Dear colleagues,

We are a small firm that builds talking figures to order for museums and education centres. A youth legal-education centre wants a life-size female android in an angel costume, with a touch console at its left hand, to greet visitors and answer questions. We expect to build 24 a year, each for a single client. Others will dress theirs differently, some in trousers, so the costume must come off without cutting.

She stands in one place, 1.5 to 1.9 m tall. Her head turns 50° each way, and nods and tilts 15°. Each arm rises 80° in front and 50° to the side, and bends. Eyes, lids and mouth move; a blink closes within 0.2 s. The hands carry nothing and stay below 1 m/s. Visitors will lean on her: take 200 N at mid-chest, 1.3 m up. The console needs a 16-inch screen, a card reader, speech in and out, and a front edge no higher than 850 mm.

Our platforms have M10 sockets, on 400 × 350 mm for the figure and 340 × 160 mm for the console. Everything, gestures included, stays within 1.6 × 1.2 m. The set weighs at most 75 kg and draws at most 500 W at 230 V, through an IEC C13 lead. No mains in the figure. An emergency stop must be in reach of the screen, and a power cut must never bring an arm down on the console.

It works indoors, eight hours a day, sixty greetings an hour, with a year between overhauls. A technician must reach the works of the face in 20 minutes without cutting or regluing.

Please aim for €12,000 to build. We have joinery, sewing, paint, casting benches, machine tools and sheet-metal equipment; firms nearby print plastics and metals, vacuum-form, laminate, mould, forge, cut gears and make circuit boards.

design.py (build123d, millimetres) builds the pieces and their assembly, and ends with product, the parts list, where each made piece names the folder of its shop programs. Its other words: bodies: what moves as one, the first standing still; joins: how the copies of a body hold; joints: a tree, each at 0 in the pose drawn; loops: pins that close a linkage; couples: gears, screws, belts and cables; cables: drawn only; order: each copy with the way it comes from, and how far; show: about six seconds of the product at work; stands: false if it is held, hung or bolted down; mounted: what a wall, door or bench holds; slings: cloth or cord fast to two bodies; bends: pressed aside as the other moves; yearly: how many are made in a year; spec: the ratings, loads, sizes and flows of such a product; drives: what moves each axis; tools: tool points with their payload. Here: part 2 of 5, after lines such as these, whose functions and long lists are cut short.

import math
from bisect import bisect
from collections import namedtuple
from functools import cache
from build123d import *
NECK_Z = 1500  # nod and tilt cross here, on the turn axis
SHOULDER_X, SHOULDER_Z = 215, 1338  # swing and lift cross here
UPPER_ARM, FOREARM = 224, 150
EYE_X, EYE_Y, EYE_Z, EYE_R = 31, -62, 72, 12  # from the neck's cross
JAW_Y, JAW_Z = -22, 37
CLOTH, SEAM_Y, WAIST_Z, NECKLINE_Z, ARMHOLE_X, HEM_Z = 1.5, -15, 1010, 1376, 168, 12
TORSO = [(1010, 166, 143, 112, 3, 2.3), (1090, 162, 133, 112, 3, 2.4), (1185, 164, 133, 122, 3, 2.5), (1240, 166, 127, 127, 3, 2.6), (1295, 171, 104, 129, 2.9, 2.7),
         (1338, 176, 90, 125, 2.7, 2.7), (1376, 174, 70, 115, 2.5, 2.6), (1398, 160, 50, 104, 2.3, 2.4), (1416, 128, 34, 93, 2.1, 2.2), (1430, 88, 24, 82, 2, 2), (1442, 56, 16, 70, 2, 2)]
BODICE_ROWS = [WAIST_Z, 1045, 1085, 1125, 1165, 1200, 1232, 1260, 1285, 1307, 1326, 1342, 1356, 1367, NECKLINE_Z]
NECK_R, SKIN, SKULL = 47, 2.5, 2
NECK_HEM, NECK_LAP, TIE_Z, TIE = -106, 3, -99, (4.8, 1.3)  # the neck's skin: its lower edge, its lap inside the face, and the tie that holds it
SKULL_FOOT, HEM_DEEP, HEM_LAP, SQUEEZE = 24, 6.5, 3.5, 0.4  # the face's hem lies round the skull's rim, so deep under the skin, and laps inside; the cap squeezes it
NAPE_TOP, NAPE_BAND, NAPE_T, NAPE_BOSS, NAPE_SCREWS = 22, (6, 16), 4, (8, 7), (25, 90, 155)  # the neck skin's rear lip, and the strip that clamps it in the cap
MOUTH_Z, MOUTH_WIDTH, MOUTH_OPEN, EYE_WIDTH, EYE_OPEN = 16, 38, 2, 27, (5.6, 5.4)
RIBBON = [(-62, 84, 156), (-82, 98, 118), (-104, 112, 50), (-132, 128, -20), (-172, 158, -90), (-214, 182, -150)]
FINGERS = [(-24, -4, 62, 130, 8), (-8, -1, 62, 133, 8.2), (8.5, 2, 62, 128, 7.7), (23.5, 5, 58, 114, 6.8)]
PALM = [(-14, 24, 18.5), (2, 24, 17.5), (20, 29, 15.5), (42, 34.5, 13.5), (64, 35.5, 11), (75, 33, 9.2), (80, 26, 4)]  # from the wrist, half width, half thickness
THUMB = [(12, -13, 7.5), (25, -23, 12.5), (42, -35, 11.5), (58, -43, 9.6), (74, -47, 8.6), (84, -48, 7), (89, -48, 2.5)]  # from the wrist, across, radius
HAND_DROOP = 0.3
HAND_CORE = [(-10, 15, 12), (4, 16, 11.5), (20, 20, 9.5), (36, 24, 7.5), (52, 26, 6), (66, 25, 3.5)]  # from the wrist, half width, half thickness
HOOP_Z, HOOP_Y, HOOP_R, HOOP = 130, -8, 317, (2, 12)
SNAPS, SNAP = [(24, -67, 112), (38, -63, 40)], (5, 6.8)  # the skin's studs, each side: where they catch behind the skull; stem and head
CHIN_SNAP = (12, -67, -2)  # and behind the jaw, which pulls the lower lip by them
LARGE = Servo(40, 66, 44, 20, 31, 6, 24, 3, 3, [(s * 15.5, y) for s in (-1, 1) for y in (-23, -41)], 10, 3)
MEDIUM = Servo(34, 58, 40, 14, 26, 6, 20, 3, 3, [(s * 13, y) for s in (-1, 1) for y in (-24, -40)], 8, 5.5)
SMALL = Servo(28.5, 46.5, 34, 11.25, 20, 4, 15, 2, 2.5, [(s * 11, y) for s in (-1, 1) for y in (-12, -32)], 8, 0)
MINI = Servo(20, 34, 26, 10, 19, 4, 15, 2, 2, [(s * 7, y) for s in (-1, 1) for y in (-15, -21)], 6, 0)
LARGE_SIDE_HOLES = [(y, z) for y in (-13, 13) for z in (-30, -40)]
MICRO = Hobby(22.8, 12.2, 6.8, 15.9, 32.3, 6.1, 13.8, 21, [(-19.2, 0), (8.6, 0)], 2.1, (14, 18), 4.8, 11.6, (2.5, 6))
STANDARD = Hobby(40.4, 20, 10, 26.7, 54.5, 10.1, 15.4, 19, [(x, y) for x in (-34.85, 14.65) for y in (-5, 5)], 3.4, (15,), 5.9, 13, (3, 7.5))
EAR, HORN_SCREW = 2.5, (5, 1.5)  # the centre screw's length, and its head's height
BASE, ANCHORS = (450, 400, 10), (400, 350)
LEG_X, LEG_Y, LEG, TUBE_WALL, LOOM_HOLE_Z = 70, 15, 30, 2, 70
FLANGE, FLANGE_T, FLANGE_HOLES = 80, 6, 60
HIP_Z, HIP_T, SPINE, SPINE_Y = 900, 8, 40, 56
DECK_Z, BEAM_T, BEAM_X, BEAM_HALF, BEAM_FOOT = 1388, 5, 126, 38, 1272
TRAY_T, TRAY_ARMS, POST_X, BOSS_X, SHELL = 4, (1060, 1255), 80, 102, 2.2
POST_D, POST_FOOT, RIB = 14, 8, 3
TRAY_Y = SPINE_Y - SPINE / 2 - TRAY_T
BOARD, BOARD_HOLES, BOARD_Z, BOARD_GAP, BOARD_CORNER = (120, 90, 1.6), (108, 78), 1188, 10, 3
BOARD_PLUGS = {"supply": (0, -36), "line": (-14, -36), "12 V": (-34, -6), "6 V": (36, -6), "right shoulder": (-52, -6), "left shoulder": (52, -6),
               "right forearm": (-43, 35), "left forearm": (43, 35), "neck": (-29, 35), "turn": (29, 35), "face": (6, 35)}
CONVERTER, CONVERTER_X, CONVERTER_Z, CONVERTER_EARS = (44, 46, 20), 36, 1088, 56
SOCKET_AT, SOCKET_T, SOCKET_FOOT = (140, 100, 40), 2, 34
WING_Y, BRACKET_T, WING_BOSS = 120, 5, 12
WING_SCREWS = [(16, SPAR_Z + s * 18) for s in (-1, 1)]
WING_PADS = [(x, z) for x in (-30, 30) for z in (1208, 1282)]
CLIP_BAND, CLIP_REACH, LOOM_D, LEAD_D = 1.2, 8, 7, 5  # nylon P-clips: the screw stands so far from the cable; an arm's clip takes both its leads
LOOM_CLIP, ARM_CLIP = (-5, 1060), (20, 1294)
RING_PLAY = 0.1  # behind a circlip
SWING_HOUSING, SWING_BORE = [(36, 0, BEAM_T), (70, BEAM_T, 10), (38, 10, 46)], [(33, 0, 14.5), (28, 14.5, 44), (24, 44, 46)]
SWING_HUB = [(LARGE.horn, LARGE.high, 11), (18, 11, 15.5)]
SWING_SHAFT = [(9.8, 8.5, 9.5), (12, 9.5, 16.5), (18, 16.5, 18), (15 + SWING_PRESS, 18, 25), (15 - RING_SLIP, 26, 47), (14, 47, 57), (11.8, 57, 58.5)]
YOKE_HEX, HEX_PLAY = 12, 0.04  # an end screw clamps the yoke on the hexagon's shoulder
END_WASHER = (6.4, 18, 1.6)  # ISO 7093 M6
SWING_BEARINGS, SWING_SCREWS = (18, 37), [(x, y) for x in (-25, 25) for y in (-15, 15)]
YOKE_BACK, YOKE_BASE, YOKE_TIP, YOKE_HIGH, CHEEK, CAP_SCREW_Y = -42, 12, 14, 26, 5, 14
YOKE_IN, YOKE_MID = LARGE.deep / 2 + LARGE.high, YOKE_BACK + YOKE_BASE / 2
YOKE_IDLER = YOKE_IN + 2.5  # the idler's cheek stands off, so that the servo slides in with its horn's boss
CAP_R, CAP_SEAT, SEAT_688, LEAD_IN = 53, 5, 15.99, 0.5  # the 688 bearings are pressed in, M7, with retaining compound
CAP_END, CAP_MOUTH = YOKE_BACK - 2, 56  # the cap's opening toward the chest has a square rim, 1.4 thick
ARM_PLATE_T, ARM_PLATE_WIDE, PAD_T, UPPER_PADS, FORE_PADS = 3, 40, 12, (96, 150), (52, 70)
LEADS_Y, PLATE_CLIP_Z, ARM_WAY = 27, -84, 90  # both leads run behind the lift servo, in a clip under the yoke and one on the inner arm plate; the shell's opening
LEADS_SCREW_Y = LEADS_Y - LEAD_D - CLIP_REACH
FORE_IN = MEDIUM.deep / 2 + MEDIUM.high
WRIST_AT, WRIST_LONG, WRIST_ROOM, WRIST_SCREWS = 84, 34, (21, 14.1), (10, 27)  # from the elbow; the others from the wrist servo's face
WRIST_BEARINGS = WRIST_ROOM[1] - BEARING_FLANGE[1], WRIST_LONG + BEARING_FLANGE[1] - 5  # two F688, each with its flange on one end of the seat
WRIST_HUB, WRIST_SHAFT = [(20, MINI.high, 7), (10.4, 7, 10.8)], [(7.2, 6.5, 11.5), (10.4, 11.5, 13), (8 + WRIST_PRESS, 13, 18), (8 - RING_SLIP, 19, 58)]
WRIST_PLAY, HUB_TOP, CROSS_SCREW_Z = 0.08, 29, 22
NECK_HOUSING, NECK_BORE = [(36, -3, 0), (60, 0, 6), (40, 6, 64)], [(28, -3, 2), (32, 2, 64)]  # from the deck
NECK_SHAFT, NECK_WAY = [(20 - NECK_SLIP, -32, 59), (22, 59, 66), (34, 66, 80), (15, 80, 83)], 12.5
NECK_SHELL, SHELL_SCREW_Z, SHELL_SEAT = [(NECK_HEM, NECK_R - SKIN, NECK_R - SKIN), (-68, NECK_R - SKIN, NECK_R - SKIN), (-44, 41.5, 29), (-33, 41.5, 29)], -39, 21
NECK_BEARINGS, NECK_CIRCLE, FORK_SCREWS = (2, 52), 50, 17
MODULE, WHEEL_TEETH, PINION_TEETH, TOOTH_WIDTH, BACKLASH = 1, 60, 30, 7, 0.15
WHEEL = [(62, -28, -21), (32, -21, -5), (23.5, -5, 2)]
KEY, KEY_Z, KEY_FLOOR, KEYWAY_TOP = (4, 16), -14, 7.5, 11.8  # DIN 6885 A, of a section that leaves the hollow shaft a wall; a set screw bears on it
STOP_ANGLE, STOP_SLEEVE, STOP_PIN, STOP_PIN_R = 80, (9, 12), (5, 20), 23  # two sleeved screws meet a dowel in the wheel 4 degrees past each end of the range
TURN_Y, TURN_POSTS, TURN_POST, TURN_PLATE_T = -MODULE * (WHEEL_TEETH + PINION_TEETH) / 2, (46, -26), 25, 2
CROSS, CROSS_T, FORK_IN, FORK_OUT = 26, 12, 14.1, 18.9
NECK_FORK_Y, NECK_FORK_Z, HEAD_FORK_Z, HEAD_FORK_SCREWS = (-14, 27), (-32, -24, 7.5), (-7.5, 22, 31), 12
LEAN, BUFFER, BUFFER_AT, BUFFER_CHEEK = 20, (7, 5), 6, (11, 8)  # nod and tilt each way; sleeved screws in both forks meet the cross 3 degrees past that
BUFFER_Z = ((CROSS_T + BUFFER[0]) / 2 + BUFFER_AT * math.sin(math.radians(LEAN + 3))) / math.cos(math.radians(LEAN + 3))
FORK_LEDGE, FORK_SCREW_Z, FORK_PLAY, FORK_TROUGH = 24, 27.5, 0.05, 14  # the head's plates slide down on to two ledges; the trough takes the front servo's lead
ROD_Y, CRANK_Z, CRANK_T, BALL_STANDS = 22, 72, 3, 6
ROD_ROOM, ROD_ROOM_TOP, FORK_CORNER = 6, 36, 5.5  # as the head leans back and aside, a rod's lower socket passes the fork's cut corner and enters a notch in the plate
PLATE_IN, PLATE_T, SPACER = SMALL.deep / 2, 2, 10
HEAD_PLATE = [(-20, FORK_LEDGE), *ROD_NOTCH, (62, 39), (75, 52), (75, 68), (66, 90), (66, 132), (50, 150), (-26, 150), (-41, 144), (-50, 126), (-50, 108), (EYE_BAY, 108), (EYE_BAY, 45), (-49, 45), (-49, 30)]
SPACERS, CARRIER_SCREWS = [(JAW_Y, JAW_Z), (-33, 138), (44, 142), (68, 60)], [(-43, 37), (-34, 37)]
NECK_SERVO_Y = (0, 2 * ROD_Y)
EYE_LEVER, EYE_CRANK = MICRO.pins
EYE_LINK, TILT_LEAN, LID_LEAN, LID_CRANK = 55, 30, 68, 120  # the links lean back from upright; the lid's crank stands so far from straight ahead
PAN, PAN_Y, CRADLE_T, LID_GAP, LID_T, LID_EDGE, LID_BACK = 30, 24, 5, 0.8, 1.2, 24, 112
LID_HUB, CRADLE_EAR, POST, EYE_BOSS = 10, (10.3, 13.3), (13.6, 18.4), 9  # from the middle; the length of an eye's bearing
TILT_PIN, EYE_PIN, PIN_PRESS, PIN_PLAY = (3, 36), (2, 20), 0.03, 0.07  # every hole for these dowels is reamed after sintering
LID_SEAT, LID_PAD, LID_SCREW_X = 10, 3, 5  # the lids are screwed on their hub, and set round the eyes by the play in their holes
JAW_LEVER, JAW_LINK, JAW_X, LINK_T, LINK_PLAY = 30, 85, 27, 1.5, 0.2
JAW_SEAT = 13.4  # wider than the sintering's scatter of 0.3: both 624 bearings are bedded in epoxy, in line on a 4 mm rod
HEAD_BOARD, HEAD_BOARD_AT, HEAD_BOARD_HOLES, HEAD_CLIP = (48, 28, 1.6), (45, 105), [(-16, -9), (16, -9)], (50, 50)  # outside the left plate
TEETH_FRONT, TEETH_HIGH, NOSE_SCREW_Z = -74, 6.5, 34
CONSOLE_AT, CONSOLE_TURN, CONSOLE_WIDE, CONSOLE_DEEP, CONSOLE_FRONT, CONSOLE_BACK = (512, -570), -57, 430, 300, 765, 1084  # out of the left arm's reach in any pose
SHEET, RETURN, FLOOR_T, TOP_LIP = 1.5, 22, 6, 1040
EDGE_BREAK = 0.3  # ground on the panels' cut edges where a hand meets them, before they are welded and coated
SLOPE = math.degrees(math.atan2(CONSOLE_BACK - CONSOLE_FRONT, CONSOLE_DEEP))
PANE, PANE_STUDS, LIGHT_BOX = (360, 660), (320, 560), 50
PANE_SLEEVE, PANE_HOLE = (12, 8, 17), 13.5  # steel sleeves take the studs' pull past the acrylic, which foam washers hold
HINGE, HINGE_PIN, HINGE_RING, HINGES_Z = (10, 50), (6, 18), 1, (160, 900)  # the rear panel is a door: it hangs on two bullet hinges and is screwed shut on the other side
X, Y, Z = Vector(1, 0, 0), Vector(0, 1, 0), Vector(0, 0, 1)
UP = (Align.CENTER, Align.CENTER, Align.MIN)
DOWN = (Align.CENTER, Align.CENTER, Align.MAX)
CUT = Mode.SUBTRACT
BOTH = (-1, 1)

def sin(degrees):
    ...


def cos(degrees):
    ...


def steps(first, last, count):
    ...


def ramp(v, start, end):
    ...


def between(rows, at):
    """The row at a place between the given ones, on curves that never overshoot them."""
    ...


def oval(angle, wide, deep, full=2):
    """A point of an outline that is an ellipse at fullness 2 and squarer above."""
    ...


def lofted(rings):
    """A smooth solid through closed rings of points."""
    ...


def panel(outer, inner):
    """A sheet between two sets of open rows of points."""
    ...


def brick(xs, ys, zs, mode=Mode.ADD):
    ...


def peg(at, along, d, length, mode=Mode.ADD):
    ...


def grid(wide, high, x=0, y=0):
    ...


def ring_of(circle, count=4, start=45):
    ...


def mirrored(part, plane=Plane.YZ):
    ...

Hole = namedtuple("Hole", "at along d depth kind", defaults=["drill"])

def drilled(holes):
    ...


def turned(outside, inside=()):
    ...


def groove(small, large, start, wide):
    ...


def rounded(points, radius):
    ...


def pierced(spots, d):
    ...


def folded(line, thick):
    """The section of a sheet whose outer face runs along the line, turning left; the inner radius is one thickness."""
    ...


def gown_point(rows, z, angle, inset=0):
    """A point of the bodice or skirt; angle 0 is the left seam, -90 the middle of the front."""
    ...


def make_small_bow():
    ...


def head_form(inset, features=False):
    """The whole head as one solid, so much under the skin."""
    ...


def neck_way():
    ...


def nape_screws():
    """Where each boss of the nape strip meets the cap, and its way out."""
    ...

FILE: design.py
def make_flower():
    """A fabric rose on z = 0: a bud in two rings of petals."""
    with BuildPart() as flower:
        for radius, count, foot, top in ((14, 6, 0, 7), (10, 5, 4, 11.5), (5.5, 4, 8, 15)):
            rings = []
            for share, z in ((0.45, foot), (0.85, 0.7 * foot + 0.3 * top), (1, 0.35 * foot + 0.65 * top), (0.8, top)):
                rings.append([(*oval(a, *2 * [radius * share * (1 + 0.12 * cos(count * a))]), z) for a in steps(0, 360, 4 * count + 1)[:-1]])
            add(lofted(rings))
    return flower.part


def make_ribbon_bow():
    with BuildPart() as bow:
        add(scale(make_small_bow(), 0.6, about=(0, 0, 0)))
    return bow.part


def make_ribbon():
    rows = [(-z, x, y) for x, y, z in RIBBON]
    with BuildPart() as ribbon:
        edges = []
        for k, s in enumerate(steps(rows[0][0], rows[-1][0], 12)):
            turn = -45 + 35 * sin(38 * k - 100)
            edges.append([[Vector(*between(rows, s), -s) + Vector(u, v, 0).rotate(Axis.Z, turn) for u in (-8, 0, 8)] for v in (0.7, -0.7)])
        add(panel(*zip(*edges)))
    return ribbon.part


# ================================================================ hand, from the wrist: fingers toward -z, thumb toward -y, palm toward -x
def hand_middle(across, s):
    """The surface on which palm, fingers and thumb lie; the mould parts along it."""
    curl = 6 * ramp(s, 0, 70) - 0.0072 * max(s - 58, 0) ** 2
    return Vector(curl - 24 * ramp(across, -28, -50) * ramp(s, 5, 70), across + HAND_DROOP * s * ramp(s, -10, 50), -s)


def digit(rows):
    rings = []
    for s in [*steps(rows[0][0], rows[-3][0], 8), rows[-2][0], (rows[-2][0] + 2 * rows[-1][0]) / 3, rows[-1][0]]:
        across, r = between(rows, s)
        steep = math.hypot(1, hand_middle(across, s + 0.5).X - hand_middle(across, s - 0.5).X)
        rings.append([hand_middle(across, s) + Vector(r * steep * 0.95 * cos(a), r * sin(a), 0) for a in range(0, 360, 45)])
    return lofted(rings)


@cache
def hand_form():
    with BuildPart() as hand:
        rings = []
        for s in (-14, -3, 8, 19, 30, 41, 51, 60, 68, 74, 78, 80):
            wide, thick = between(PALM, s)
            rings.append([hand_middle(0, s) + Vector(*oval(a, thick, wide, 2 + 0.7 * ramp(s, 0, 50)), 0) for a in range(0, 360, 20)])
        add(lofted(rings))
        for across, spread, root, tip, r in FINGERS:
            add(digit([(root - 8, across * 0.9, r * 0.7), (root + 14, across, r * 0.97), (tip - 12, across + spread, r * 0.8), (tip - 4, across + spread, r * 0.66), (tip, across + spread, r * 0.25)]))
        add(digit(THUMB))
    return hand.part


@cache
def make_hand_core_left():
    """The hub on the wrist shaft and the blade that stiffens the palm; the fingers are silicone alone."""
    with BuildPart() as core:
        add(lofted([[hand_middle(0, s) + Vector(*oval(a, thick, wide), 0) for a in range(0, 360, 30)] for s, wide, thick in HAND_CORE]))
        peg((0, 0, HUB_TOP), -Z, 20, HUB_TOP - 6)
        peg((0, 0, 40), -Z, 8.2, 40 - (FOREARM - WRIST_AT - WRIST_SHAFT[-1][2]) + 1, CUT)
        drilled([Hole((0, -10, CROSS_SCREW_Z), Y, 3.4, 10), Hole((0, -10, CROSS_SCREW_Z), Y, 6.2, 2)])
    return core.part


def make_hand_core_right():
    return mirrored(make_hand_core_left(), Plane.XZ)


@cache
def make_hand_left():
    with BuildPart() as hand:
        add(hand_form())
        add(make_hand_core_left(), mode=CUT)
        peg((0, 0, HUB_TOP), -Z, 12, HUB_TOP - 6, CUT)  # the mould shuts the hub's bore
    return hand.part


def make_hand_right():
    return mirrored(make_hand_left(), Plane.XZ)


# ================================================================ holes that are drilled, reamed or tapped
LEG_BOLTS = [spot for s in BOTH for spot in grid(FLANGE_HOLES, FLANGE_HOLES, s * LEG_X, LEG_Y)]
SOCKET_SCREWS = [(SOCKET_AT[0] - SOCKET_FOOT + 10, SOCKET_AT[1] + s * 14) for s in BOTH]
CONVERTER_SCREWS = [(s * CONVERTER_X, CONVERTER_Z + t * CONVERTER_EARS / 2) for s in BOTH for t in BOTH]
PLATE_OUT = PLATE_IN + PLATE_T
EYES = Vector(0, EYE_Y, EYE_Z)
TILT_SERVO = EYES + Vector(0, sin(TILT_LEAN), cos(TILT_LEAN)) * EYE_LINK
LID_SERVO = EYES + Vector(0, sin(LID_LEAN), cos(LID_LEAN)) * EYE_LINK
JAW_SERVO = Vector(0, JAW_Y + JAW_LEVER + STANDARD.pins[0], JAW_Z + JAW_LINK)
# the three servos in the head plates: kind and axis; the long end of each case points back
PLATE_SERVOS = [(MICRO, TILT_SERVO), (MICRO, LID_SERVO), (STANDARD, JAW_SERVO)]
NECK_STOPS = [(s * NECK_CIRCLE / 2 * sin(STOP_ANGLE), -NECK_CIRCLE / 2 * cos(STOP_ANGLE)) for s in BOTH]
BUFFERS = {"nod": [(Vector(s * FORK_OUT, t * BUFFER_AT, -BUFFER_Z), -s * X) for s in BOTH for t in BOTH], "tilt": [(Vector(s * BUFFER_AT, -FORK_OUT, BUFFER_Z), Y) for s in BOTH]}
POSTS, BOSSES = ([(s * x, z) for s in BOTH for z in TRAY_ARMS] for x in (POST_X, BOSS_X))
HOLES = {
    "base plate": [Hole((x, y, BASE[2]), -Z, 8, BASE[2], "tap") for x, y in LEG_BOLTS] + [Hole((x, y, BASE[2]), -Z, 4, BASE[2], "tap") for x, y in SOCKET_SCREWS],
    "leg tube": [Hole((0, LEG / 2, LOOM_HOLE_Z), -Y, 16, TUBE_WALL + 1)],
    "hip plate": [Hole((x, y, HIP_T), -Z, 8, HIP_T, "tap") for x, y in LEG_BOLTS],
    "shoulder beam": [Hole((x, y, DECK_Z), -Z, m, BEAM_T, "tap") for spots, m in ((ring_of(NECK_CIRCLE), 4), (NECK_STOPS, 5)) for x, y in spots]
    + [Hole((s * (BEAM_X + BEAM_T), ARM_CLIP[0], ARM_CLIP[1] - LEAD_D - CLIP_REACH), -s * X, 4, BEAM_T, "tap") for s in BOTH]
    + [Hole((s * (BEAM_X + BEAM_T), y, SHOULDER_Z + z), -s * X, *kind) for s in BOTH for spots, kind in ((SWING_SCREWS, (5, BEAM_T, "tap")), (LARGE.holes, (3.4, BEAM_T, "sunk"))) for y, z in spots],
    "tray": [Hole((x, TRAY_Y, z), Y, 3, TRAY_T, "tap") for x, z in grid(*BOARD_HOLES, 0, BOARD_Z)]
    + [Hole((x, TRAY_Y, z), Y, 4, TRAY_T, "tap") for x, z in CONVERTER_SCREWS + POSTS + BOSSES + [(LOOM_CLIP[0] + LOOM_D / 2 + CLIP_REACH, LOOM_CLIP[1])]],
    "wing bracket": [Hole((s * x, WING_Y, z), Y, 4, BRACKET_T, "tap") for s in BOTH for x, z in WING_SCREWS],
    "swing housing": [Hole((x, y, SWING_HOUSING[1][2]), -Z, 5.5, 6) for x, y in SWING_SCREWS],
    "swing hub": [Hole((x, y, LARGE.high), Z, 3.4, 5) for x, y in ring_of(LARGE.circle)],
    "swing shaft": [Hole((0, 0, SWING_SHAFT[-1][2]), -Z, 6, 16, "blind")],
    "yoke": [Hole((0, YOKE_IDLER + CHEEK, 0), -Y, SEAT_688, CHEEK, "seat"), Hole((0, -YOKE_IN, 0), -Y, LARGE.pilot, CHEEK, "ream"),
             *(Hole((x, -YOKE_IN - CHEEK, z), Y, 3.4, CHEEK) for x, z in ring_of(LARGE.circle)), *(Hole((YOKE_MID, s * CAP_SCREW_Y, YOKE_HIGH / 2), -Z, 3, 7, "blind") for s in BOTH),
             *(Hole((YOKE_MID, s * LEADS_SCREW_Y, -YOKE_HIGH / 2), Z, 4, 9, "blind") for s in BOTH)],
    "idler plate": [Hole((0, 0, CHEEK), -Z, SEAT_688, CHEEK, "seat")],
    "horn plate": [Hole((x, y, CHEEK), -Z, 3.4, CHEEK) for x, y in ring_of(MEDIUM.circle)] + [Hole((0, 0, CHEEK), -Z, MEDIUM.pilot, CHEEK, "ream")],
    "wrist housing": [Hole((s * FORE_IN, 0, z), -s * X, 4, 9, "blind") for s in BOTH for z in WRIST_SCREWS] + [Hole((x, y, 0), Z, 2.4, 4) for x, y in MINI.holes],
    "wrist hub": [Hole((x, y, MINI.high), Z, 2.4, 3) for x, y in ring_of(MINI.circle)],
    "wrist shaft": [Hole((0, -4, FOREARM - WRIST_AT - CROSS_SCREW_Z), Y, 3, 8, "tap")],
    "neck housing": [Hole((x, y, 0), Z, d, 6) for spots, d in ((ring_of(NECK_CIRCLE), 4.5), (NECK_STOPS, 5.5)) for x, y in spots],
    "neck shaft": [Hole((x, y, NECK_SHAFT[2][2]), -Z, 3, 9, "blind") for x, y in grid(FORK_SCREWS, FORK_SCREWS)]
    + [Hole((0, s * NECK_SHAFT[2][0] / 2, NECK_Z + SHELL_SCREW_Z - DECK_Z), -s * Y, 4, 6.5, "blind") for s in BOTH],
    "neck wheel": [Hole((WHEEL[1][0] / 2, 0, KEY_Z), -X, 5, 7, "tap"), Hole((0, -STOP_PIN_R, WHEEL[0][1]), Z, STOP_PIN[0] - PIN_PRESS, TOOTH_WIDTH, "ream")],
    "neck pinion": [Hole((x, y, TOOTH_WIDTH), -Z, 2.4, TOOTH_WIDTH) for x, y in ring_of(SMALL.circle)],
    "neck fork": [Hole((x, y, NECK_FORK_Z[0]), Z, d, NECK_FORK_Z[1] - NECK_FORK_Z[0], kind) for spots, d, kind in ((grid(FORK_SCREWS, FORK_SCREWS), 3.4, "drill"), ([(0, 0)], 15.1, "ream")) for x, y in spots]
    + [Hole((FORK_OUT, 0, 0), -X, 7, 2 * FORK_OUT, "ream"), *(Hole((s * FORK_OUT, ROD_Y, 0), -s * X, 3, FORK_OUT - FORK_IN, "tap") for s in BOTH)]
    + [Hole(*spot, 4, FORK_OUT - FORK_IN, "tap") for spot in BUFFERS["nod"]],
    "neck cross": [Hole(way * (-CROSS / 2), way, 4, 9.5, "blind") for way in (X, Y, -X, -Y)],
    "head fork": [Hole((0, FORK_OUT, 0), -Y, 7, 2 * FORK_OUT, "ream"), Hole((0, 0, HEAD_FORK_Z[2]), -Z, FORK_TROUGH - 1, HEAD_FORK_Z[2] - HEAD_FORK_Z[1])]
    + [Hole((s * (PLATE_IN - FORK_PLAY), t * HEAD_FORK_SCREWS, FORK_SCREW_Z), -s * X, 3, 7, "blind") for s in BOTH for t in BOTH]
    + [Hole(*spot, 4, FORK_OUT - FORK_IN, "tap") for spot in BUFFERS["tilt"]],
    "head plate": [Hole((PLATE_T, at.Y - x, at.Z + y), -X, 2, PLATE_T, "tap") for kind, at in PLATE_SERVOS if kind is MICRO for x, y in kind.holes]
    + [Hole((PLATE_T, HEAD_CLIP[0] + LEAD_D / 2 + CLIP_REACH, HEAD_CLIP[1]), -X, 4, PLATE_T, "tap")],
    "head spacer": [Hole((s * PLATE_IN, 0, 0), -s * X, 4, 9, "blind") for s in BOTH] + [Hole((0, -SPACER / 2, 0), Y, 3, SPACER, "tap")],
    "eye carrier": [Hole(EYES + X * (s * POST[1]), -s * X, TILT_PIN[0] - PIN_PRESS, POST[1] - POST[0], "ream") for s in BOTH],
    "eye cradle": [Hole((s * CRADLE_EAR[1], 0, 0), -s * X, TILT_PIN[0] + PIN_PLAY, CRADLE_EAR[1] - CRADLE_EAR[0], "ream") for s in BOTH]
    + [Hole((s * EYE_X, 0, EYE_BOSS / 2), -Z, EYE_PIN[0] + PIN_PLAY, EYE_BOSS, "ream") for s in BOTH],
    "lid hub": [Hole((LID_HUB, 0, 0), -X, TILT_PIN[0] + PIN_PLAY, 2 * LID_HUB, "ream")],
    "eyeball": [Hole((0, 0, s * EYE_R), -s * Z, EYE_PIN[0] - PIN_PRESS, EYE_R - EYE_BOSS / 2, "ream") for s in BOTH],
    "neck crank": [Hole((ROD_Y, 0, CRANK_T), -Z, 3, CRANK_T, "tap"), Hole((0, 0, CRANK_T), -Z, SMALL.pilot, CRANK_T, "ream"), *(Hole((x, y, CRANK_T), -Z, 2.4, CRANK_T) for x, y in ring_of(SMALL.circle))],
}


# ================================================================ stand and torso
def make_base_plate():
    with BuildPart() as base:
        with BuildSketch():
            RectangleRounded(*BASE[:2], 30)
            pierced(grid(*ANCHORS), 11)  # four M10 anchors
        extrude(amount=BASE[2])
        drilled(HOLES["base plate"])
    return base.part


def make_leg_flange():
    with BuildPart() as flange:
        with BuildSketch():
            RectangleRounded(FLANGE, FLANGE, 10)
            pierced(grid(FLANGE_HOLES, FLANGE_HOLES), 9)
            pierced([(0, 0)], 22)
        extrude(amount=FLANGE_T)
    return flange.part


LEG_LONG, SPINE_LONG = HIP_Z - HIP_T - BASE[2] - 2 * FLANGE_T, DECK_Z - BEAM_T - HIP_Z


def make_tube(size, length, holes=()):
    with BuildPart() as tube:
        with BuildSketch():
            RectangleRounded(size, size, 2 * TUBE_WALL)
            RectangleRounded(size - 2 * TUBE_WALL, size - 2 * TUBE_WALL, TUBE_WALL, mode=CUT)
        extrude(amount=length)
        drilled(holes)
    return tube.part


def make_leg_tube():
    return make_tube(LEG, LEG_LONG, HOLES["leg tube"])


def make_spine():
    return make_tube(SPINE, SPINE_LONG)


def make_hip_plate():
    with BuildPart() as hip:
        with BuildSketch():
            x, front, back = LEG_X + FLANGE / 2 + 2, LEG_Y - FLANGE / 2 - 2, LEG_Y + FLANGE / 2 + 2
            rounded([(-x, front), (x, front), (x, back), (60, back), (32, SPINE_Y + 30), (-32, SPINE_Y + 30), (-60, back), (-x, back)], 10)
            pierced([(s * LEG_X, LEG_Y) for s in BOTH], 22)
            pierced([(0, SPINE_Y)], 12)  # vents the spine
        extrude(amount=HIP_T)
        drilled(HOLES["hip plate"])
    return hip.part


BEAM_LINE = [(BEAM_X + BEAM_T, BEAM_FOOT), (BEAM_X + BEAM_T, DECK_Z), (-BEAM_X - BEAM_T, DECK_Z), (-BEAM_X - BEAM_T, BEAM_FOOT)]


def make_shoulder_beam():
    with BuildPart() as beam:
        with BuildSketch(Plane.XZ):
            folded(BEAM_LINE, BEAM_T)
        extrude(amount=BEAM_HALF, both=True)
        with BuildSketch(Plane.XY.offset(DECK_Z)):
            Polygon((-90, BEAM_HALF), (90, BEAM_HALF), (30, SPINE_Y + 25), (-30, SPINE_Y + 25), align=None)  # over the spine
        extrude(amount=-BEAM_T)
        drilled([Hole((0, 0, DECK_Z), -Z, NECK_HOUSING[0][0] + 0.3, BEAM_T), *(Hole((s * TURN_POSTS[0], TURN_POSTS[1], DECK_Z), -Z, 4.5, BEAM_T) for s in BOTH),
                 *(Hole((s * BEAM_X, 0, SHOULDER_Z), s * X, SWING_HOUSING[0][0] + 0.3, BEAM_T) for s in BOTH)])
        drilled(HOLES["shoulder beam"])
    return beam.part


def make_tray():
    """Carries the electronics in front of the spine, and both torso shells on its arms."""
    low, high = TRAY_ARMS
    half = [(BOSS_X + 11, low - 13), (BOSS_X + 11, low + 13), (64, low + 13), (64, high - 13), (BOSS_X + 11, high - 13), (BOSS_X + 11, high + 13)]
    with BuildPart() as tray:
        with BuildSketch(Plane.XZ.offset(-TRAY_Y)):
            rounded(half + [(-x, z) for x, z in half[::-1]], 6)
            with Locations([(s * 41, BOARD_Z) for s in BOTH]):
                RectangleRounded(26, 56, 8, mode=CUT)
        extrude(amount=-TRAY_T)
        drilled(HOLES["tray"])
    return tray.part


SOCKET_LINE = [(SOCKET_AT[0] - SOCKET_FOOT, BASE[2]), (SOCKET_AT[0], BASE[2]), (SOCKET_AT[0], SOCKET_AT[2] + 20)]


def make_socket_bracket():
    with BuildPart() as bracket:
        with BuildSketch(Plane.XZ.offset(-SOCKET_AT[1])):
            folded(SOCKET_LINE, SOCKET_T)
        extrude(amount=23, both=True)
        drilled([Hole(SOCKET_AT, -X, 20.4, SOCKET_T), *(Hole((x, y, BASE[2]), Z, 4.5, SOCKET_T) for x, y in SOCKET_SCREWS)])  # GX20 socket
    return bracket.part


@cache
def torso_form(inset):
    heights = [*BODICE_ROWS, 1385, 1394, 1402, 1410, 1418, 1425, 1431, 1437, TORSO[-1][0] - inset + CLOTH]
    with BuildPart() as form:
        add(lofted([[gown_point(TORSO, z, a, inset) for a in range(90, 450, 6)] for z in heights]))
        side = ARMHOLE_X - CLOTH - inset
        brick((-side, side), (-250, 250), (WAIST_Z + 6 - inset, 1500), Mode.INTERSECT)
    return form.part


def make_torso_shell(side):
    """Side -1 is the front, side 1 the back with the wings' bosses. Each comes off alone: a long key reaches its screws through its four hollow posts."""
    posts = [Vector(x, TRAY_Y + TRAY_T * (side > 0), z) for x, z in (POSTS if side < 0 else BOSSES)]
    with BuildPart() as room:
        add(torso_form(CLOTH + SHELL))
        for foot in posts:
            peg(foot, Y * side, POST_D, 220, CUT)
        if side > 0:  # ribs from the wings' bosses to the upper posts
            brick((-BOSS_X, BOSS_X), (SPINE_Y + 28, 200), (TRAY_ARMS[1] - RIB / 2, TRAY_ARMS[1] + RIB / 2), CUT)
            for (x, low), (_, high) in (WING_PADS[:2], WING_PADS[2:]):
                brick((x - RIB / 2, x + RIB / 2), (SPINE_Y + 38, 200), (low, high), CUT)
    with BuildPart() as shell:
        add(torso_form(CLOTH + 0.1))
        add(room.part, mode=CUT)
        with BuildPart(mode=CUT):
            brick((-250, 250), (0, -side * 250), (900, 1500))
            for foot in posts if side < 0 else []:
                peg(foot, -Y, POST_D, 60, CUT)
        peg((0, 0, DECK_Z), Z, 2 * NECK_R + 4, 100, CUT)
        peg((-200, 0, SHOULDER_Z), X, ARM_WAY, 400, CUT)
        drilled([Hole(foot + Y * (side * start), Y * side, d, 220) for foot in posts for start, d in ((0, 4.5), (POST_FOOT, 9))])
        for x, z in WING_PADS if side > 0 else []:
            peg((x, WING_Y, z), -Y, WING_BOSS, 28)
            drilled([Hole((x, WING_Y, z), -Y, d, depth) for d, depth in ((5, 8), (4.2, 10))])
    return shell.part


def make_torso_front():
    return make_torso_shell(-1)


def make_torso_back():
    return make_torso_shell(1)


def make_wing_bracket():
    (_, low), (x, high) = WING_PADS[2:]
    with BuildPart() as bracket:
        with BuildSketch(Plane.XZ.offset(-WING_Y)):
            with Locations((0, (low + high) / 2)):
                RectangleRounded(2 * x + 68, high - low + 18, 10)
            pierced(WING_PADS, 4.5)
        extrude(amount=-BRACKET_T)
        drilled(HOLES["wing bracket"])
    return bracket.part


def make_hoop():
    return make_tube_of(2 * (HOOP_R - HOOP[0]), (2 * HOOP_R, -HOOP[1] / 2, HOOP[1] / 2))


def make_board(size, holes, pegs, peg_d):
    with BuildPart() as board:
        with BuildSketch():
            RectangleRounded(*size[:2], BOARD_CORNER)
            pierced(holes, 3.2)
            pierced(pegs, peg_d)
        extrude(amount=size[2])
    return board.part


def make_controller_board():
    x, y = BOARD_PLUGS["12 V"]
    return make_board(BOARD, grid(*BOARD_HOLES), [(x + s * 8, y + 3) for s in BOTH], 3)  # the Mega-Fit socket's pegs


def make_head_board():
    return make_board(HEAD_BOARD, HEAD_BOARD_HOLES, [(s * 2.5, 3.2 - HEAD_BOARD[1] / 2) for s in BOTH], 1.7)  # the Nano-Fit socket's pegs


# ================================================================ arm
# circlip grooves: from and to diameter, start, width
SWING_GROOVE, SHAFT_GROOVE, WRIST_GROOVE = (27, 29.4, SWING_BEARINGS[0] - 1.2 - RING_PLAY, 1.5), (14.3, 16, SWING_BEARINGS[1] + 7, 1.1), (7.6, 9, WRIST_BEARINGS[1] + 5, 0.9)
NECK_GROOVE, WHEEL_GROOVE = (31, 33.7, NECK_BEARINGS[1] + 7, 1.5), (19, 21, WHEEL[0][1] - 1.2 - RING_PLAY, 1.5)
# spacers between the outer rings: outside, bore, length
SWING_SPACER, NECK_SPACER = (27.9, 24.5, SWING_BEARINGS[1] - SWING_BEARINGS[0] - 7), (31.9, 28.5, NECK_BEARINGS[1] - NECK_BEARINGS[0] - 7)


def make_swing_housing():
    with BuildPart() as housing:
        turned(SWING_HOUSING, SWING_BORE)  # two 6902
        groove(*SWING_GROOVE)
        drilled(HOLES["swing housing"])
    return housing.part


def six_flats(across, start, end, play=HEX_PLAY):
    with BuildSketch(Plane.XY.offset(start), mode=Mode.PRIVATE) as waste:
        Circle(across)
        RegularPolygon((across - play) / 2, 6, major_radius=False, mode=CUT)
    extrude(waste.sketch, amount=end - start, mode=CUT)


def make_swing_shaft():
    with BuildPart() as shaft:
        turned(SWING_SHAFT)
        groove(*SHAFT_GROOVE)
        six_flats(LARGE.pilot, SWING_SHAFT[0][1], SWING_SHAFT[1][2])
        six_flats(YOKE_HEX, SWING_SHAFT[-2][1], SWING_SHAFT[-1][2])
        drilled(HOLES["swing shaft"])
    return shaft.part


def make_hub(rows, across, holes):
    """The flats of its hexagon also centre it on the horn's boss."""
    with BuildPart() as hub:
        turned(rows)
        with BuildSketch():
            RegularPolygon(across / 2, 6, major_radius=False)
        extrude(amount=rows[-1][2], mode=CUT)
        with Locations((0, 0, rows[-1][2])):
            Cone(across / 2 - LEAD_IN, across / 2 + LEAD_IN, 2 * LEAD_IN, align=DOWN, mode=CUT)
        drilled(holes)
    return hub.part


def make_swing_hub():
    return make_hub(SWING_HUB, LARGE.pilot, HOLES["swing hub"])


def make_wrist_hub():
    return make_hub(WRIST_HUB, MINI.pilot, HOLES["wrist hub"])


def make_spacer(outside, bore, length):
    with BuildPart() as spacer:
        Cylinder(outside / 2, length, align=UP)
        Cylinder(bore / 2, length, align=UP, mode=CUT)
    return spacer.part


def make_swing_spacer():
    return make_spacer(*SWING_SPACER)


def make_neck_spacer():
    return make_spacer(*NECK_SPACER)


def make_yoke():
    """From the shoulder's centre, +x outward: the horn's cheek at -y, the idler's (F688) at +y."""
    with BuildPart() as yoke:
        with BuildSketch() as outline:
            cheeks = [[(YOKE_BACK, y + s * CHEEK), (YOKE_TIP, y + s * CHEEK), (YOKE_TIP, y + s), (YOKE_TIP - 1, y), (YOKE_BACK + YOKE_BASE, y)] for s, y in ((-1, -YOKE_IN), (1, YOKE_IDLER))]
            Polygon(*cheeks[0], *cheeks[1][::-1], align=None)
            fillet(outline.vertices().group_by(Axis.X)[1], 6.5)
            fillet(outline.vertices().group_by(Axis.X)[0], 16)
        extrude(amount=YOKE_HIGH / 2, both=True)
        with BuildSketch(Plane.YZ.offset(YOKE_BACK)):
            RegularPolygon(YOKE_HEX / 2, 6, major_radius=False)
        extrude(amount=YOKE_BASE, mode=CUT)
        drilled(HOLES["yoke"])
    return yoke.part


def make_shoulder_cap():
    """Rounds the shoulder under the sleeve. It ends level with the yoke, so no edge of it closes on the arm."""
    with BuildPart() as room:
        Sphere(CAP_R - 2, rotation=(0, 90, 0))
        for s in BOTH:
            peg((YOKE_MID, s * CAP_SCREW_Y, YOKE_HIGH / 2), Z, 10, 40, CUT)
    with BuildPart() as cap:
        Sphere(CAP_R, rotation=(0, 90, 0))
        add(room.part, mode=CUT)
        brick((CAP_END, 6), (-60, 60), (-YOKE_HIGH / 2, 60), Mode.INTERSECT)
        peg((CAP_END, 0, 0), X, CAP_MOUTH, YOKE_BACK - CAP_END, CUT)
        drilled([Hole((YOKE_MID, s * CAP_SCREW_Y, YOKE_HIGH / 2 + start), Z, d, 40) for s in BOTH for start, d in ((0, 3.4), (CAP_SEAT, 6.6))])
    return cap.part


ARM_PLATE_HOLES = LARGE_SIDE_HOLES + [(x, -UPPER_ARM - y) for x, y in MEDIUM.holes]

def make_arm_plate():
    with BuildPart() as plate:
        with BuildSketch():
            top, foot = -22, 18 - UPPER_ARM
            rounded([(s * ARM_PLATE_WIDE / 2, y) for s, y in ((-1, top), (-1, foot), (1, foot), (1, top))], 5)
            pierced(ARM_PLATE_HOLES, 3.4)
            pierced([(s * LEADS_SCREW_Y, PLATE_CLIP_Z) for s in BOTH], 4.5)
            with Locations((0, -sum(UPPER_PADS) / 2 - PAD_T / 2)):
                SlotOverall(36, 18, rotation=90, mode=CUT)
        extrude(amount=ARM_PLATE_T)
    return plate.part


def make_forearm_plate(holes):
    with BuildPart() as plate:
        with BuildSketch():
            Circle(15)
            Polygon((-15, 0), (-9, -WRIST_AT), (-9, -WRIST_AT - WRIST_LONG), (9, -WRIST_AT - WRIST_LONG), (9, -WRIST_AT), (15, 0), align=None)
            pierced([(0, -WRIST_AT - s) for s in WRIST_SCREWS], 4.5)
            with Locations((0, -50)):
                SlotOverall(56, 9, rotation=90, mode=CUT)
        extrude(amount=CHEEK)
        drilled(holes)
    return plate.part


def make_horn_plate():
    return make_forearm_plate(HOLES["horn plate"])


def make_idler_plate():
    return make_forearm_plate(HOLES["idler plate"])  # F688


def make_wrist_housing():
    """From the wrist servo's face, +z toward the hand."""
    with BuildPart() as housing:
        with BuildSketch() as outline:
            Rectangle(2 * FORE_IN, 12)
            Circle(12.5)
            fillet([v for v in outline.vertices() if 6 < abs(v.X) < 12 and abs(v.Y) > 1], 6.5)
        extrude(amount=WRIST_LONG)
        with BuildSketch():
            Polygon((-FORE_IN, -6), (-11, -25), (11, -25), (FORE_IN, -6), align=None)
        extrude(amount=4)
        peg((0, 0, 0), Z, *WRIST_ROOM, CUT)
        drilled([Hole((0, 0, WRIST_LONG), -Z, SEAT_688, WRIST_LONG, "seat"), Hole((0, 0, WRIST_ROOM[1]), Z, SEAT_688, LEAD_IN, "seat"), *HOLES["wrist housing"]])  # two F688
    return housing.part


def make_wrist_shaft():
    with BuildPart() as shaft:
        turned(WRIST_SHAFT)
        groove(*WRIST_GROOVE)
        six_flats(MINI.pilot, *WRIST_SHAFT[0][1:], WRIST_PLAY)
        drilled(HOLES["wrist shaft"])
    return shaft.part


def make_pad(flat, wide, deep):
    with BuildPart() as pad:
        with BuildSketch():
            with BuildLine():
                half = 0.95 * deep * math.sqrt(1 - (flat / wide) ** 2)
                ThreePointArc((flat, -half), (wide, 0), (flat, half))
                Line((flat, half), (flat, -half))
            make_face()
        extrude(amount=-PAD_T)
    return pad.part


def make_upper_arm_pad():
    return make_pad(LARGE.wide / 2 + ARM_PLATE_T, 54.4, 55)


def make_forearm_pad():
    return make_pad(FORE_IN + CHEEK, 48.2, 39)


# ================================================================ neck
def make_neck_housing():
    with BuildPart() as housing:
        turned(NECK_HOUSING, NECK_BORE)  # two 6804
        groove(*NECK_GROOVE)
        drilled(HOLES["neck housing"])
    return housing.part


NECK_SHAFT_BORE, WHEEL_BORE = [(NECK_WAY, NECK_SHAFT[0][1], NECK_SHAFT[-1][2])], [(20.04, WHEEL[0][1], WHEEL[-1][2])]
PINION, PINION_BORE = [(MODULE * (PINION_TEETH + 2), 0, TOOTH_WIDTH)], [(SMALL.pilot, 0, TOOTH_WIDTH)]


def make_neck_shaft():
    with BuildPart() as shaft:
        turned(NECK_SHAFT, NECK_SHAFT_BORE)
        groove(*WHEEL_GROOVE)
        with BuildSketch(Plane.YZ.offset(KEY_FLOOR)):
            with Locations((0, KEY_Z)):
                SlotOverall(KEY[1], KEY[0], rotation=90)
        extrude(amount=KEY[0], mode=CUT)
        drilled(HOLES["neck shaft"])
    return shaft.part


def cut_teeth(teeth, foot):
    """Involute gaps at 20 degrees, with a tooth on +x."""
    pitch = MODULE * teeth / 2
    base, root = pitch * cos(20), pitch - 1.25 * MODULE
    involute = lambda r: math.degrees(math.tan(t := math.acos(min(base / r, 1))) - t)
    flank = [(r, 90 / teeth + math.degrees(BACKLASH / 2 / pitch) + involute(r) - involute(pitch)) for r in (root, pitch, pitch + 1.1 * MODULE)]
    sides = [[Vector(r * cos(s * a), r * sin(s * a), foot) for r, a in flank] for s in BOTH]
    gap = Face(Wire([*(Edge.make_three_point_arc(*side) for side in sides), *(Edge.make_line(sides[0][k], sides[1][k]) for k in (0, 2))]))
    add([Solid.extrude(gap, Z * TOOTH_WIDTH).rotate(Axis.Z, (k + 0.5) * 360 / teeth) for k in range(teeth)], mode=CUT)


def make_neck_wheel():
    with BuildPart() as wheel:
        turned(WHEEL, WHEEL_BORE)
        cut_teeth(WHEEL_TEETH, WHEEL[0][1])
        brick((0, KEYWAY_TOP), (-KEY[0] / 2, KEY[0] / 2), WHEEL_BORE[0][1:], CUT)
        drilled(HOLES["neck wheel"])
    return wheel.part


def make_neck_pinion():
    with BuildPart() as pinion:
        turned(PINION, PINION_BORE)
        cut_teeth(PINION_TEETH, 0)
        drilled(HOLES["neck pinion"])
    return pinion.part


def make_turn_plate():
    """Hangs the turn servo under the deck; the case's long end points to +x. The play in its holes sets the gears' mesh."""
    x, y = TURN_POSTS
    with BuildPart() as plate:
        with BuildSketch():
            rounded([(-x - 8, y + 8), (-x - 8, y - 10), (-18, TURN_Y - 17), (x - 6, TURN_Y - 17), (x + 8, y - 10), (x + 8, y + 8)], 5)
            pierced([(s * x, y) for s in BOTH], 4.5)
            pierced([(0, TURN_Y)], SMALL.horn + 2)
            pierced([(-v, TURN_Y + u) for u, v in SMALL.holes], 2.9)
        extrude(amount=TURN_PLATE_T)
    return plate.part


def make_neck_shell(side):
    """Side -1 is the front. Both halves sit on the neck shaft's head and turn with it; they shape the skin."""
    def form(inset):
        with BuildPart() as body:
            for z, wide, front in NECK_SHELL:
                with BuildSketch(Plane.XY.offset(z)):
                    Ellipse(wide - inset, (front if side < 0 else wide) - inset)
            loft(ruled=True)
        return body.part

    with BuildPart() as room:
        add(form(SKULL))
        brick((-12, 12), (-60, 60), (SHELL_SCREW_Z - 6, SHELL_SCREW_Z + 6), CUT)
    with BuildPart() as shell:
        add(form(0))
        add(room.part, mode=CUT)
        brick((-60, 60), (0, -side * 60), (NECK_HEM, 0), CUT)
        peg((0, 0, NECK_HEM), Z, NECK_SHAFT[2][0], -NECK_HEM, CUT)
        drilled([Hole((0, side * start, SHELL_SCREW_Z), side * Y, d, 50) for start, d in ((0, 4.5), (SHELL_SEAT, 8.5))])
    return shell.part


def make_neck_shell_front():
    return make_neck_shell(-1)


def make_neck_shell_back():
    return make_neck_shell(1)


def make_neck_fork():
    (front, back), (foot, floor, top) = NECK_FORK_Y, NECK_FORK_Z
    with BuildPart() as fork:
        with BuildSketch(Plane.YZ):
            Polygon((front, foot), (back, foot), (back, top - 4.5), (5, top), (front + 7, top), (front, top - 7), align=None)
        extrude(amount=FORK_OUT, both=True)
        brick((-FORK_IN, FORK_IN), NECK_FORK_Y, (floor, top), CUT)
        drilled(HOLES["neck fork"])
    return fork.part


def make_neck_cross():
    with BuildPart() as cross:
        Box(CROSS, CROSS, CROSS_T)
        chamfer(cross.edges().filter_by(Axis.Z), 1)
        drilled(HOLES["neck cross"])
    return cross.part


def make_head_fork():
    """The front cheek is widened for the tilt's two stops."""
    foot, roof, top = HEAD_FORK_Z
    side = PLATE_IN - FORK_PLAY
    with BuildPart() as fork:
        for cheek, depth in (([(7.5, roof)], -FORK_OUT), ([BUFFER_CHEEK, (BUFFER_CHEEK[0], roof)], FORK_OUT)):
            with BuildSketch(Plane.XZ) as outline:
                half = [(4, foot), (7.5, foot + 3.5), *cheek, (PLATE_OUT, roof), (PLATE_OUT, FORK_LEDGE), (side, FORK_LEDGE), (side, top - 1), (side - 1, top)]
                Polygon(*half, *((-x, z) for x, z in half[::-1]), align=None)
                fillet([v for v in outline.vertices() if abs(v.Y - roof) < 0.1 and abs(v.X) < PLATE_IN], 6.5)
                with Locations((0, top + 1)):
                    Circle(FORK_TROUGH / 2, mode=CUT)
            extrude(amount=depth)
        brick((-PLATE_OUT, PLATE_OUT), (-FORK_IN, FORK_IN), (foot, roof), CUT)
        with BuildSketch():
            with Locations([(s * PLATE_OUT, FORK_OUT) for s in BOTH]):
                RegularPolygon(FORK_CORNER, 4)
        extrude(amount=top, mode=CUT)
        drilled(HOLES["head fork"])
    return fork.part


def make_neck_crank():
    with BuildPart() as crank:
        with BuildSketch():
            Circle(11)
            Polygon((0, -9), (ROD_Y, -4.5), (ROD_Y, 4.5), (0, 9), align=None)
            with Locations((ROD_Y, 0)):
                Circle(4.5)
        extrude(amount=CRANK_T)
        drilled(HOLES["neck crank"])
    return crank.part


# ================================================================ head
FORK_PLATE_SCREWS = [(s * HEAD_FORK_SCREWS, FORK_SCREW_Z) for s in BOTH]


def make_head_plate():
    """Both sides are alike, so each has every window."""
    with BuildPart() as plate:
        with BuildSketch(Plane.YZ):
            rounded(HEAD_PLATE, 3)
            pierced(SPACERS, 4.5)
            pierced(CARRIER_SCREWS + FORK_PLATE_SCREWS + [(HEAD_BOARD_AT[0] + y, HEAD_BOARD_AT[1] + z) for y, z in HEAD_BOARD_HOLES], 3.4)
            pierced([(y, CRANK_Z) for y in NECK_SERVO_Y], SMALL.horn + 2)
            pierced([(y + u, CRANK_Z + v) for y in NECK_SERVO_Y for u, v in SMALL.holes], 2.9)
            pierced([(JAW_SERVO.Y - x, JAW_SERVO.Z + y) for x, y in STANDARD.holes], 3.4)
            for kind, at in PLATE_SERVOS:
                with Locations((at.Y + kind.long / 2 - kind.axis, at.Z)):
                    Rectangle(kind.long + 0.5, kind.wide + 0.5, mode=CUT)
        extrude(amount=PLATE_T)
        drilled(HOLES["head plate"])
    return plate.part


def make_head_spacer():
    with BuildPart() as spacer:
        Box(2 * PLATE_IN, SPACER, SPACER)
        drilled(HOLES["head spacer"])
    return spacer.part


LINK_X = PLATE_OUT + MICRO.face
PAN_FACE = CRADLE_T / 2 + EAR - MICRO.face
PALATE_Z = MOUTH_Z + 0.5 + TEETH_HIGH


def make_eye_carrier():
    """Between the plates: two posts for the eyes' tilt axis, the palate, and the seat for the skull."""
    with BuildPart() as carrier:
        with BuildSketch(Plane.YZ):
            Polygon((TEETH_FRONT + 2, PALATE_Z), (-52, PALATE_Z), (-48, 31), (-29, 31), (-29, 42), (-66, 42), (TEETH_FRONT + 2, 38), align=None)
        extrude(amount=PLATE_IN, both=True)
        with BuildSketch(Plane.XY.offset(20)):
            for s in BOTH:
                Polygon(*[(s * 8, TEETH_FRONT), (s * 20, TEETH_FRONT), (s * 20, TEETH_FRONT + 10)][::s], align=None)
        extrude(amount=25, mode=CUT)
        for s in BOTH:
            with BuildSketch(Plane.YZ.offset(s * POST[0])):
                Polygon((EYE_Y - 6, 40), (EYE_Y + 10, 40), (EYE_Y + 3, EYE_Z - 16), (EYE_Y + 3, EYE_Z), (EYE_Y - 3, EYE_Z), (EYE_Y - 6, EYE_Z - 10), align=None)
                with Locations((EYE_Y, EYE_Z)):
                    Circle(4)
            extrude(amount=s * (POST[1] - POST[0]))
        drilled([Hole((s * PLATE_IN, y, z), -s * X, d, depth) for s in BOTH for y, z in CARRIER_SCREWS for d, depth in ((4, 4), (3.2, 7))])
        drilled([Hole((0, TEETH_FRONT + 2, NOSE_SCREW_Z), Y, d, depth) for d, depth in ((4, 4), (3.2, 7))])
        drilled(HOLES["eye carrier"])
    return carrier.part


def make_eye_cradle():
    """From the middle between the eyes: tilts both eyes and carries the pan servo. Its dowel is pushed in and out through the eyes' bosses."""
    with BuildPart() as cradle:
        with BuildSketch():
            with Locations((0, EYE_CRANK)):
                Rectangle(2 * LINK_X, 6.4)
            with Locations((MICRO.axis - MICRO.long / 2, PAN_Y)):
                RectangleRounded(36, 18, 2)
            for s in BOTH:
                with Locations((s * EYE_X, EYE_CRANK / 2)):
                    Rectangle(2 * (LINK_X - EYE_X), EYE_CRANK)
                with Locations((s * sum(CRADLE_EAR) / 2, EYE_CRANK / 2)):
                    Rectangle(CRADLE_EAR[1] - CRADLE_EAR[0], EYE_CRANK)
            with Locations((MICRO.axis - MICRO.long / 2, PAN_Y)):
                Rectangle(MICRO.long + 0.5, MICRO.wide + 0.5, mode=CUT)
            pierced([(x, PAN_Y) for x, _ in MICRO.holes], 1.6)
        extrude(amount=CRADLE_T / 2, both=True)
        for s in BOTH:
            peg((s * CRADLE_EAR[0], 0, 0), s * X, 8, CRADLE_EAR[1] - CRADLE_EAR[0])
            peg((s * EYE_X, 0, -EYE_BOSS / 2), Z, 6.4, EYE_BOSS)
            peg((s * POST[1], 0, 0), s * X, TILT_PIN[0] + 0.4, 20, CUT)
        peg((LINK_X, EYE_CRANK, 0), -X, 7, 5)
        drilled([*HOLES["eye cradle"], Hole((LINK_X, EYE_CRANK, 0), -X, 3, 3), Hole((LINK_X, EYE_CRANK, 0), -X, 2.2, 4.5)])
    return cradle.part


IRIS_D, IRIS_SEAT = 12, 9


def make_eyeball():
    with BuildPart() as eye:
        Sphere(EYE_R, rotation=(90, 0, 0))
        brick((-15, 15), (6, 15), (-15, 15), CUT)
        with BuildSketch():
            Circle(3.6)
            Polygon((-3.6, 0), (3.6, 0), (10, 7), (-10, 7), align=None)
        extrude(amount=EYE_BOSS / 2 + 0.2, both=True, mode=CUT)
        with BuildSketch(Plane.XY.offset(PAN_FACE)):
            with Locations((0, EYE_LEVER / 2 + 2)):
                SlotCenterToCenter(EYE_LEVER - 4, 6, rotation=90)
        extrude(amount=3)
        drilled([*HOLES["eyeball"], Hole((0, EYE_LEVER, PAN_FACE), Z, 3, 3), Hole((0, -IRIS_SEAT, 0), -Y, IRIS_D + 0.2, 5)])
    return eye.part


def make_iris():
    with BuildPart() as iris:
        Sphere(EYE_R, rotation=(90, 0, 0))
        peg((0, -IRIS_SEAT, 0), -Y, IRIS_D, 5, Mode.INTERSECT)
    return iris.part


def sector(first, last, radius):
    Polygon((0, 0), *((-radius * cos(a), radius * sin(a)) for a in steps(last, first, 4)), align=None)


LID_PIN = Vector(0, -cos(LID_CRANK), sin(LID_CRANK)) * EYE_CRANK
LID_BAR = LID_PIN * (14.4 / EYE_CRANK) - Y * 1.5
LID_SCREWS = [(s * LID_SCREW_X, LID_BAR.Y) for s in BOTH]


def make_lid_hub():
    with BuildPart() as hub:
        with BuildSketch(Plane.YZ):
            Circle(4)
            Polygon((-2, 2), (3, -2), (LID_BAR.Y + 3, 4), (LID_BAR.Y + 3, LID_SEAT), (LID_BAR.Y - 3, LID_SEAT), align=None)
        extrude(amount=LID_HUB, both=True)
        drilled([*HOLES["lid hub"], *(Hole((x, y, LID_SEAT), -Z, 1.6, 6) for x, y in LID_SCREWS)])
    return hub.part


def make_eyelids():
    """Both upper lids on one bar, drawn open."""
    inner = EYE_R + LID_GAP
    with BuildPart() as lids:
        with Locations([(s * EYE_X, 0, 0) for s in BOTH]):
            Sphere(inner + LID_T, rotation=(0, 90, 0))
        with BuildSketch(Plane.YZ):
            sector(LID_EDGE, LID_BACK, 30)
        extrude(amount=EYE_X + 11, both=True, mode=Mode.INTERSECT)
        brick((11 - EYE_X, EYE_X - 11), (-20, 20), (-20, 20), CUT)
        with BuildSketch(Plane.YZ):
            with Locations(tuple(LID_BAR)[1:]):
                Circle(2.4)
        extrude(amount=EYE_X, both=True)
        brick((-LID_HUB - 2, LID_HUB + 2), (LID_BAR.Y - 3, LID_BAR.Y + 3), (LID_SEAT, LID_SEAT + LID_PAD))
        with BuildSketch(Plane.YZ.offset(-LINK_X)):
            SlotCenterPoint(tuple((LID_BAR + LID_PIN) / 2)[1:], tuple(LID_PIN)[1:], 6)
        extrude(amount=4)
        drilled([Hole((x, y, LID_SEAT + start), Z, d, 6) for x, y in LID_SCREWS for start, d in ((0, 2.8), (LID_PAD, 5.2))])
        with Locations([(s * EYE_X, 0, 0) for s in BOTH]):
            Sphere(inner, rotation=(0, 90, 0), mode=CUT)
        drilled([Hole(LID_PIN - X * LINK_X, X, 3, 3), Hole(LID_PIN - X * LINK_X, X, 2.2, 4)])
    return lids.part


def make_link(length):
    with BuildPart() as link:
        with BuildSketch():
            with Locations((length / 2, 0)):
                SlotCenterToCenter(length, 6)
            pierced([(0, 0), (length, 0)], 3.2)
        extrude(amount=LINK_T)
    return link.part


def make_eye_link():
    return make_link(EYE_LINK)


def make_jaw_link():
    return make_link(JAW_LINK)


def make_tie_bar():
    """Keeps both eyes parallel to the pan servo's horn. The horn's centre screw stands in its curved window, which is 5 degrees longer than the pan each way."""
    window = MICRO.screw[1] + 2
    with BuildPart() as bar:
        with BuildSketch():
            SlotCenterToCenter(2 * EYE_X, 6)
            with Locations((0, PAN_Y / 2)):
                SlotCenterToCenter(PAN_Y, 6, rotation=90)
            Rectangle(2 * EYE_LEVER, PAN_Y - EYE_LEVER, align=(Align.CENTER, Align.MIN))
            with BuildLine(mode=Mode.PRIVATE) as way:
                CenterArc((0, PAN_Y), EYE_LEVER, 265 - PAN, 2 * PAN + 10)
            SlotArc(way.edge(), window + 7)
            SlotArc(way.edge(), window, mode=CUT)
            pierced([(-EYE_X, 0), (EYE_X, 0), (0, PAN_Y)], 3.2)
        extrude(amount=LINK_T)
    return bar.part


JAW_PIN = Vector(-PLATE_OUT - STANDARD.face, JAW_Y + JAW_LEVER, JAW_Z)
SHELF_Z = MOUTH_Z - 0.5 - TEETH_HIGH


def make_jaw():
    """A cup in the chin's skin, on two branches with 624 bearings; the right branch is also its lever."""
    snaps = [(s * CHIN_SNAP[0], *CHIN_SNAP[1:]) for s in BOTH]
    with BuildPart() as bones:
        for s in BOTH:
            with BuildSketch(Plane.YZ.offset(s * JAW_X)):
                Polygon((JAW_Y - 5, JAW_Z + 6), (-50, 19), (-70, SHELF_Z), (-70, 0), (-50, 0), (-46, 12), (JAW_Y + 4, JAW_Z - 7), align=None)
            extrude(amount=s * 5)
        brick((-40, 40), (-90, -58), (SHELF_Z - 3, SHELF_Z))
        add(head_form(SKIN + 1.2), mode=Mode.INTERSECT)
    with BuildPart() as room:
        add(head_form(SKIN + 3.5))
        for spot in snaps:
            peg(spot, -Y, 2 * SNAP[0], 20, CUT)
    with BuildPart() as jaw:
        add(head_form(SKIN + 0.05))
        add(room.part, mode=CUT)
        with BuildSketch(Plane.YZ):
            Polygon((-90, SHELF_Z - 1), (-90, -30), (-62, -30), (-62, -21), (-52, -16), (-52, SHELF_Z - 1), align=None)
        extrude(amount=60, both=True, mode=Mode.INTERSECT)
        add(bones.part)
        for s in BOTH:
            peg((s * JAW_X, JAW_Y, JAW_Z), s * X, 18, 6.2)
        with BuildSketch(Plane.YZ.offset(-JAW_X)):
            SlotCenterPoint((JAW_Y + JAW_LEVER / 2, JAW_Z), (JAW_PIN.Y, JAW_Z), 10)
        extrude(amount=-5)
        peg(JAW_PIN, X, 7, 4)
        drilled([Hole((-half, JAW_Y, JAW_Z), X, d, 2 * half) for d, half in ((JAW_SEAT, JAW_X + 5), (10.5, 40))])  # a shoulder outside each bearing
        drilled([Hole(JAW_PIN, X, 3, 3), Hole(JAW_PIN, X, 2.2, 4.5), *(Hole(spot, -Y, SNAP[0] + 0.2, 20) for spot in snaps)])
    return jaw.part


def make_teeth():
    """A row of ten, from the gum at z = 0; the same piece serves above and below."""
    with BuildPart() as teeth:
        with BuildSketch():
            for a in steps(-63, 63, 10):
                with Locations(Pos(19 * sin(a), TEETH_FRONT + 2 + 20 * (1 - cos(a)), 0) * Rot(0, 0, a)):
                    RectangleRounded(5.4, 4, 1.3)
        extrude(amount=TEETH_HIGH)
    return teeth.part


def make_skull_front():
    (y, z), seat, snaps = SPACERS[1], TEETH_FRONT + 2, [(s * x, y, z) for s in BOTH for x, y, z in SNAPS]
    with BuildPart() as room:
        add(head_form(SKIN + SKULL))
        peg((0, y - SPACER / 2, z), -Y, 10, 50, CUT)
        peg((0, seat, NOSE_SCREW_Z), -Y, 11, 20, CUT)
        for spot in snaps:
            peg(spot, -Y, 2 * SNAP[0], 20, CUT)
    with BuildPart() as skull:
        add(head_form(SKIN + 0.05))
        add(room.part, mode=CUT)
        brick((-90, 90), (-100, -SKIN), (SKULL_FOOT, 180), Mode.INTERSECT)
        with BuildSketch(Plane.XZ.offset(44)):
            with Locations([(s * EYE_X, EYE_Z + 4) for s in BOTH]):
                RectangleRounded(42, 42, 12)  # orbits
        extrude(amount=50, mode=CUT)
        drilled([Hole(spot, -Y, SNAP[0] + 0.2, 20) for spot in snaps])
        drilled([Hole((0, y - start, z), -Y, d, 50) for y, z in ((y - SPACER / 2, z), (seat, NOSE_SCREW_Z)) for start, d in ((0, 3.4), (3, 6.6))])
    return skull.part


def make_skull_cap():
    """Its flange traps the face's hem against the skull's front."""
    with BuildPart() as flange:
        brick((-90, 90), (-SKIN, SKULL), (SKULL_FOOT, 180))
        add(head_form(HEM_DEEP), mode=CUT)
    with BuildPart() as room:
        add(head_form(SKIN))
        add(flange.part, mode=CUT)
        for y, z in SPACERS[2:]:
            peg((0, y + SPACER / 2, z), Y, 10, 50, CUT)
        for spot, out in nape_screws():
            peg(spot, out, NAPE_BOSS[0] - 0.4, 5, CUT)
    with BuildPart() as cap:
        add(head_form(0))
        add(room.part, mode=CUT)
        brick((-90, 90), (-SQUEEZE, 110), (-30, 180), Mode.INTERSECT)
        add(neck_way().rotate(Axis.Z, 180), mode=CUT)
        drilled([Hole((0, y + SPACER / 2 + start, z), Y, d, 50) for y, z in SPACERS[2:] for start, d in ((0, 3.4), (3, 6.6))])
        drilled([Hole(spot + out * start, out, d, 5) for spot, out in nape_screws() for start, d in ((0, 3.4), (SKULL, 6.6))])
    return cap.part


# ================================================================ console
CONSOLE_HALF = CONSOLE_WIDE / 2 - SHEET
DESK = Pos(0, 0, CONSOLE_FRONT) * Rot(SLOPE, 0, 0)
FRONT_LINE = [(CONSOLE_DEEP, TOP_LIP), (CONSOLE_DEEP, CONSOLE_BACK), (0, CONSOLE_FRONT), (0, 0)]
SIDE_LINE = [(CONSOLE_WIDE / 2, 0), (CONSOLE_WIDE / 2, CONSOLE_DEEP - SHEET), (CONSOLE_WIDE / 2 - RETURN, CONSOLE_DEEP - SHEET)]
REAR_X = CONSOLE_WIDE / 2 - RETURN + 8
EQUIPMENT_Y = SHEET + PANE_SLEEVE[2] + END_WASHER[2] + LIGHT_BOX
HINGE_AT = CONSOLE_WIDE / 2 - HINGE[0] / 2, CONSOLE_DEEP - SHEET + HINGE[0] / 2  # the barrels lie on the return, against the door's edge
DOOR_EDGE = HINGE_AT[0] - math.sqrt(SHEET * (HINGE[0] - SHEET)) + EDGE_BREAK
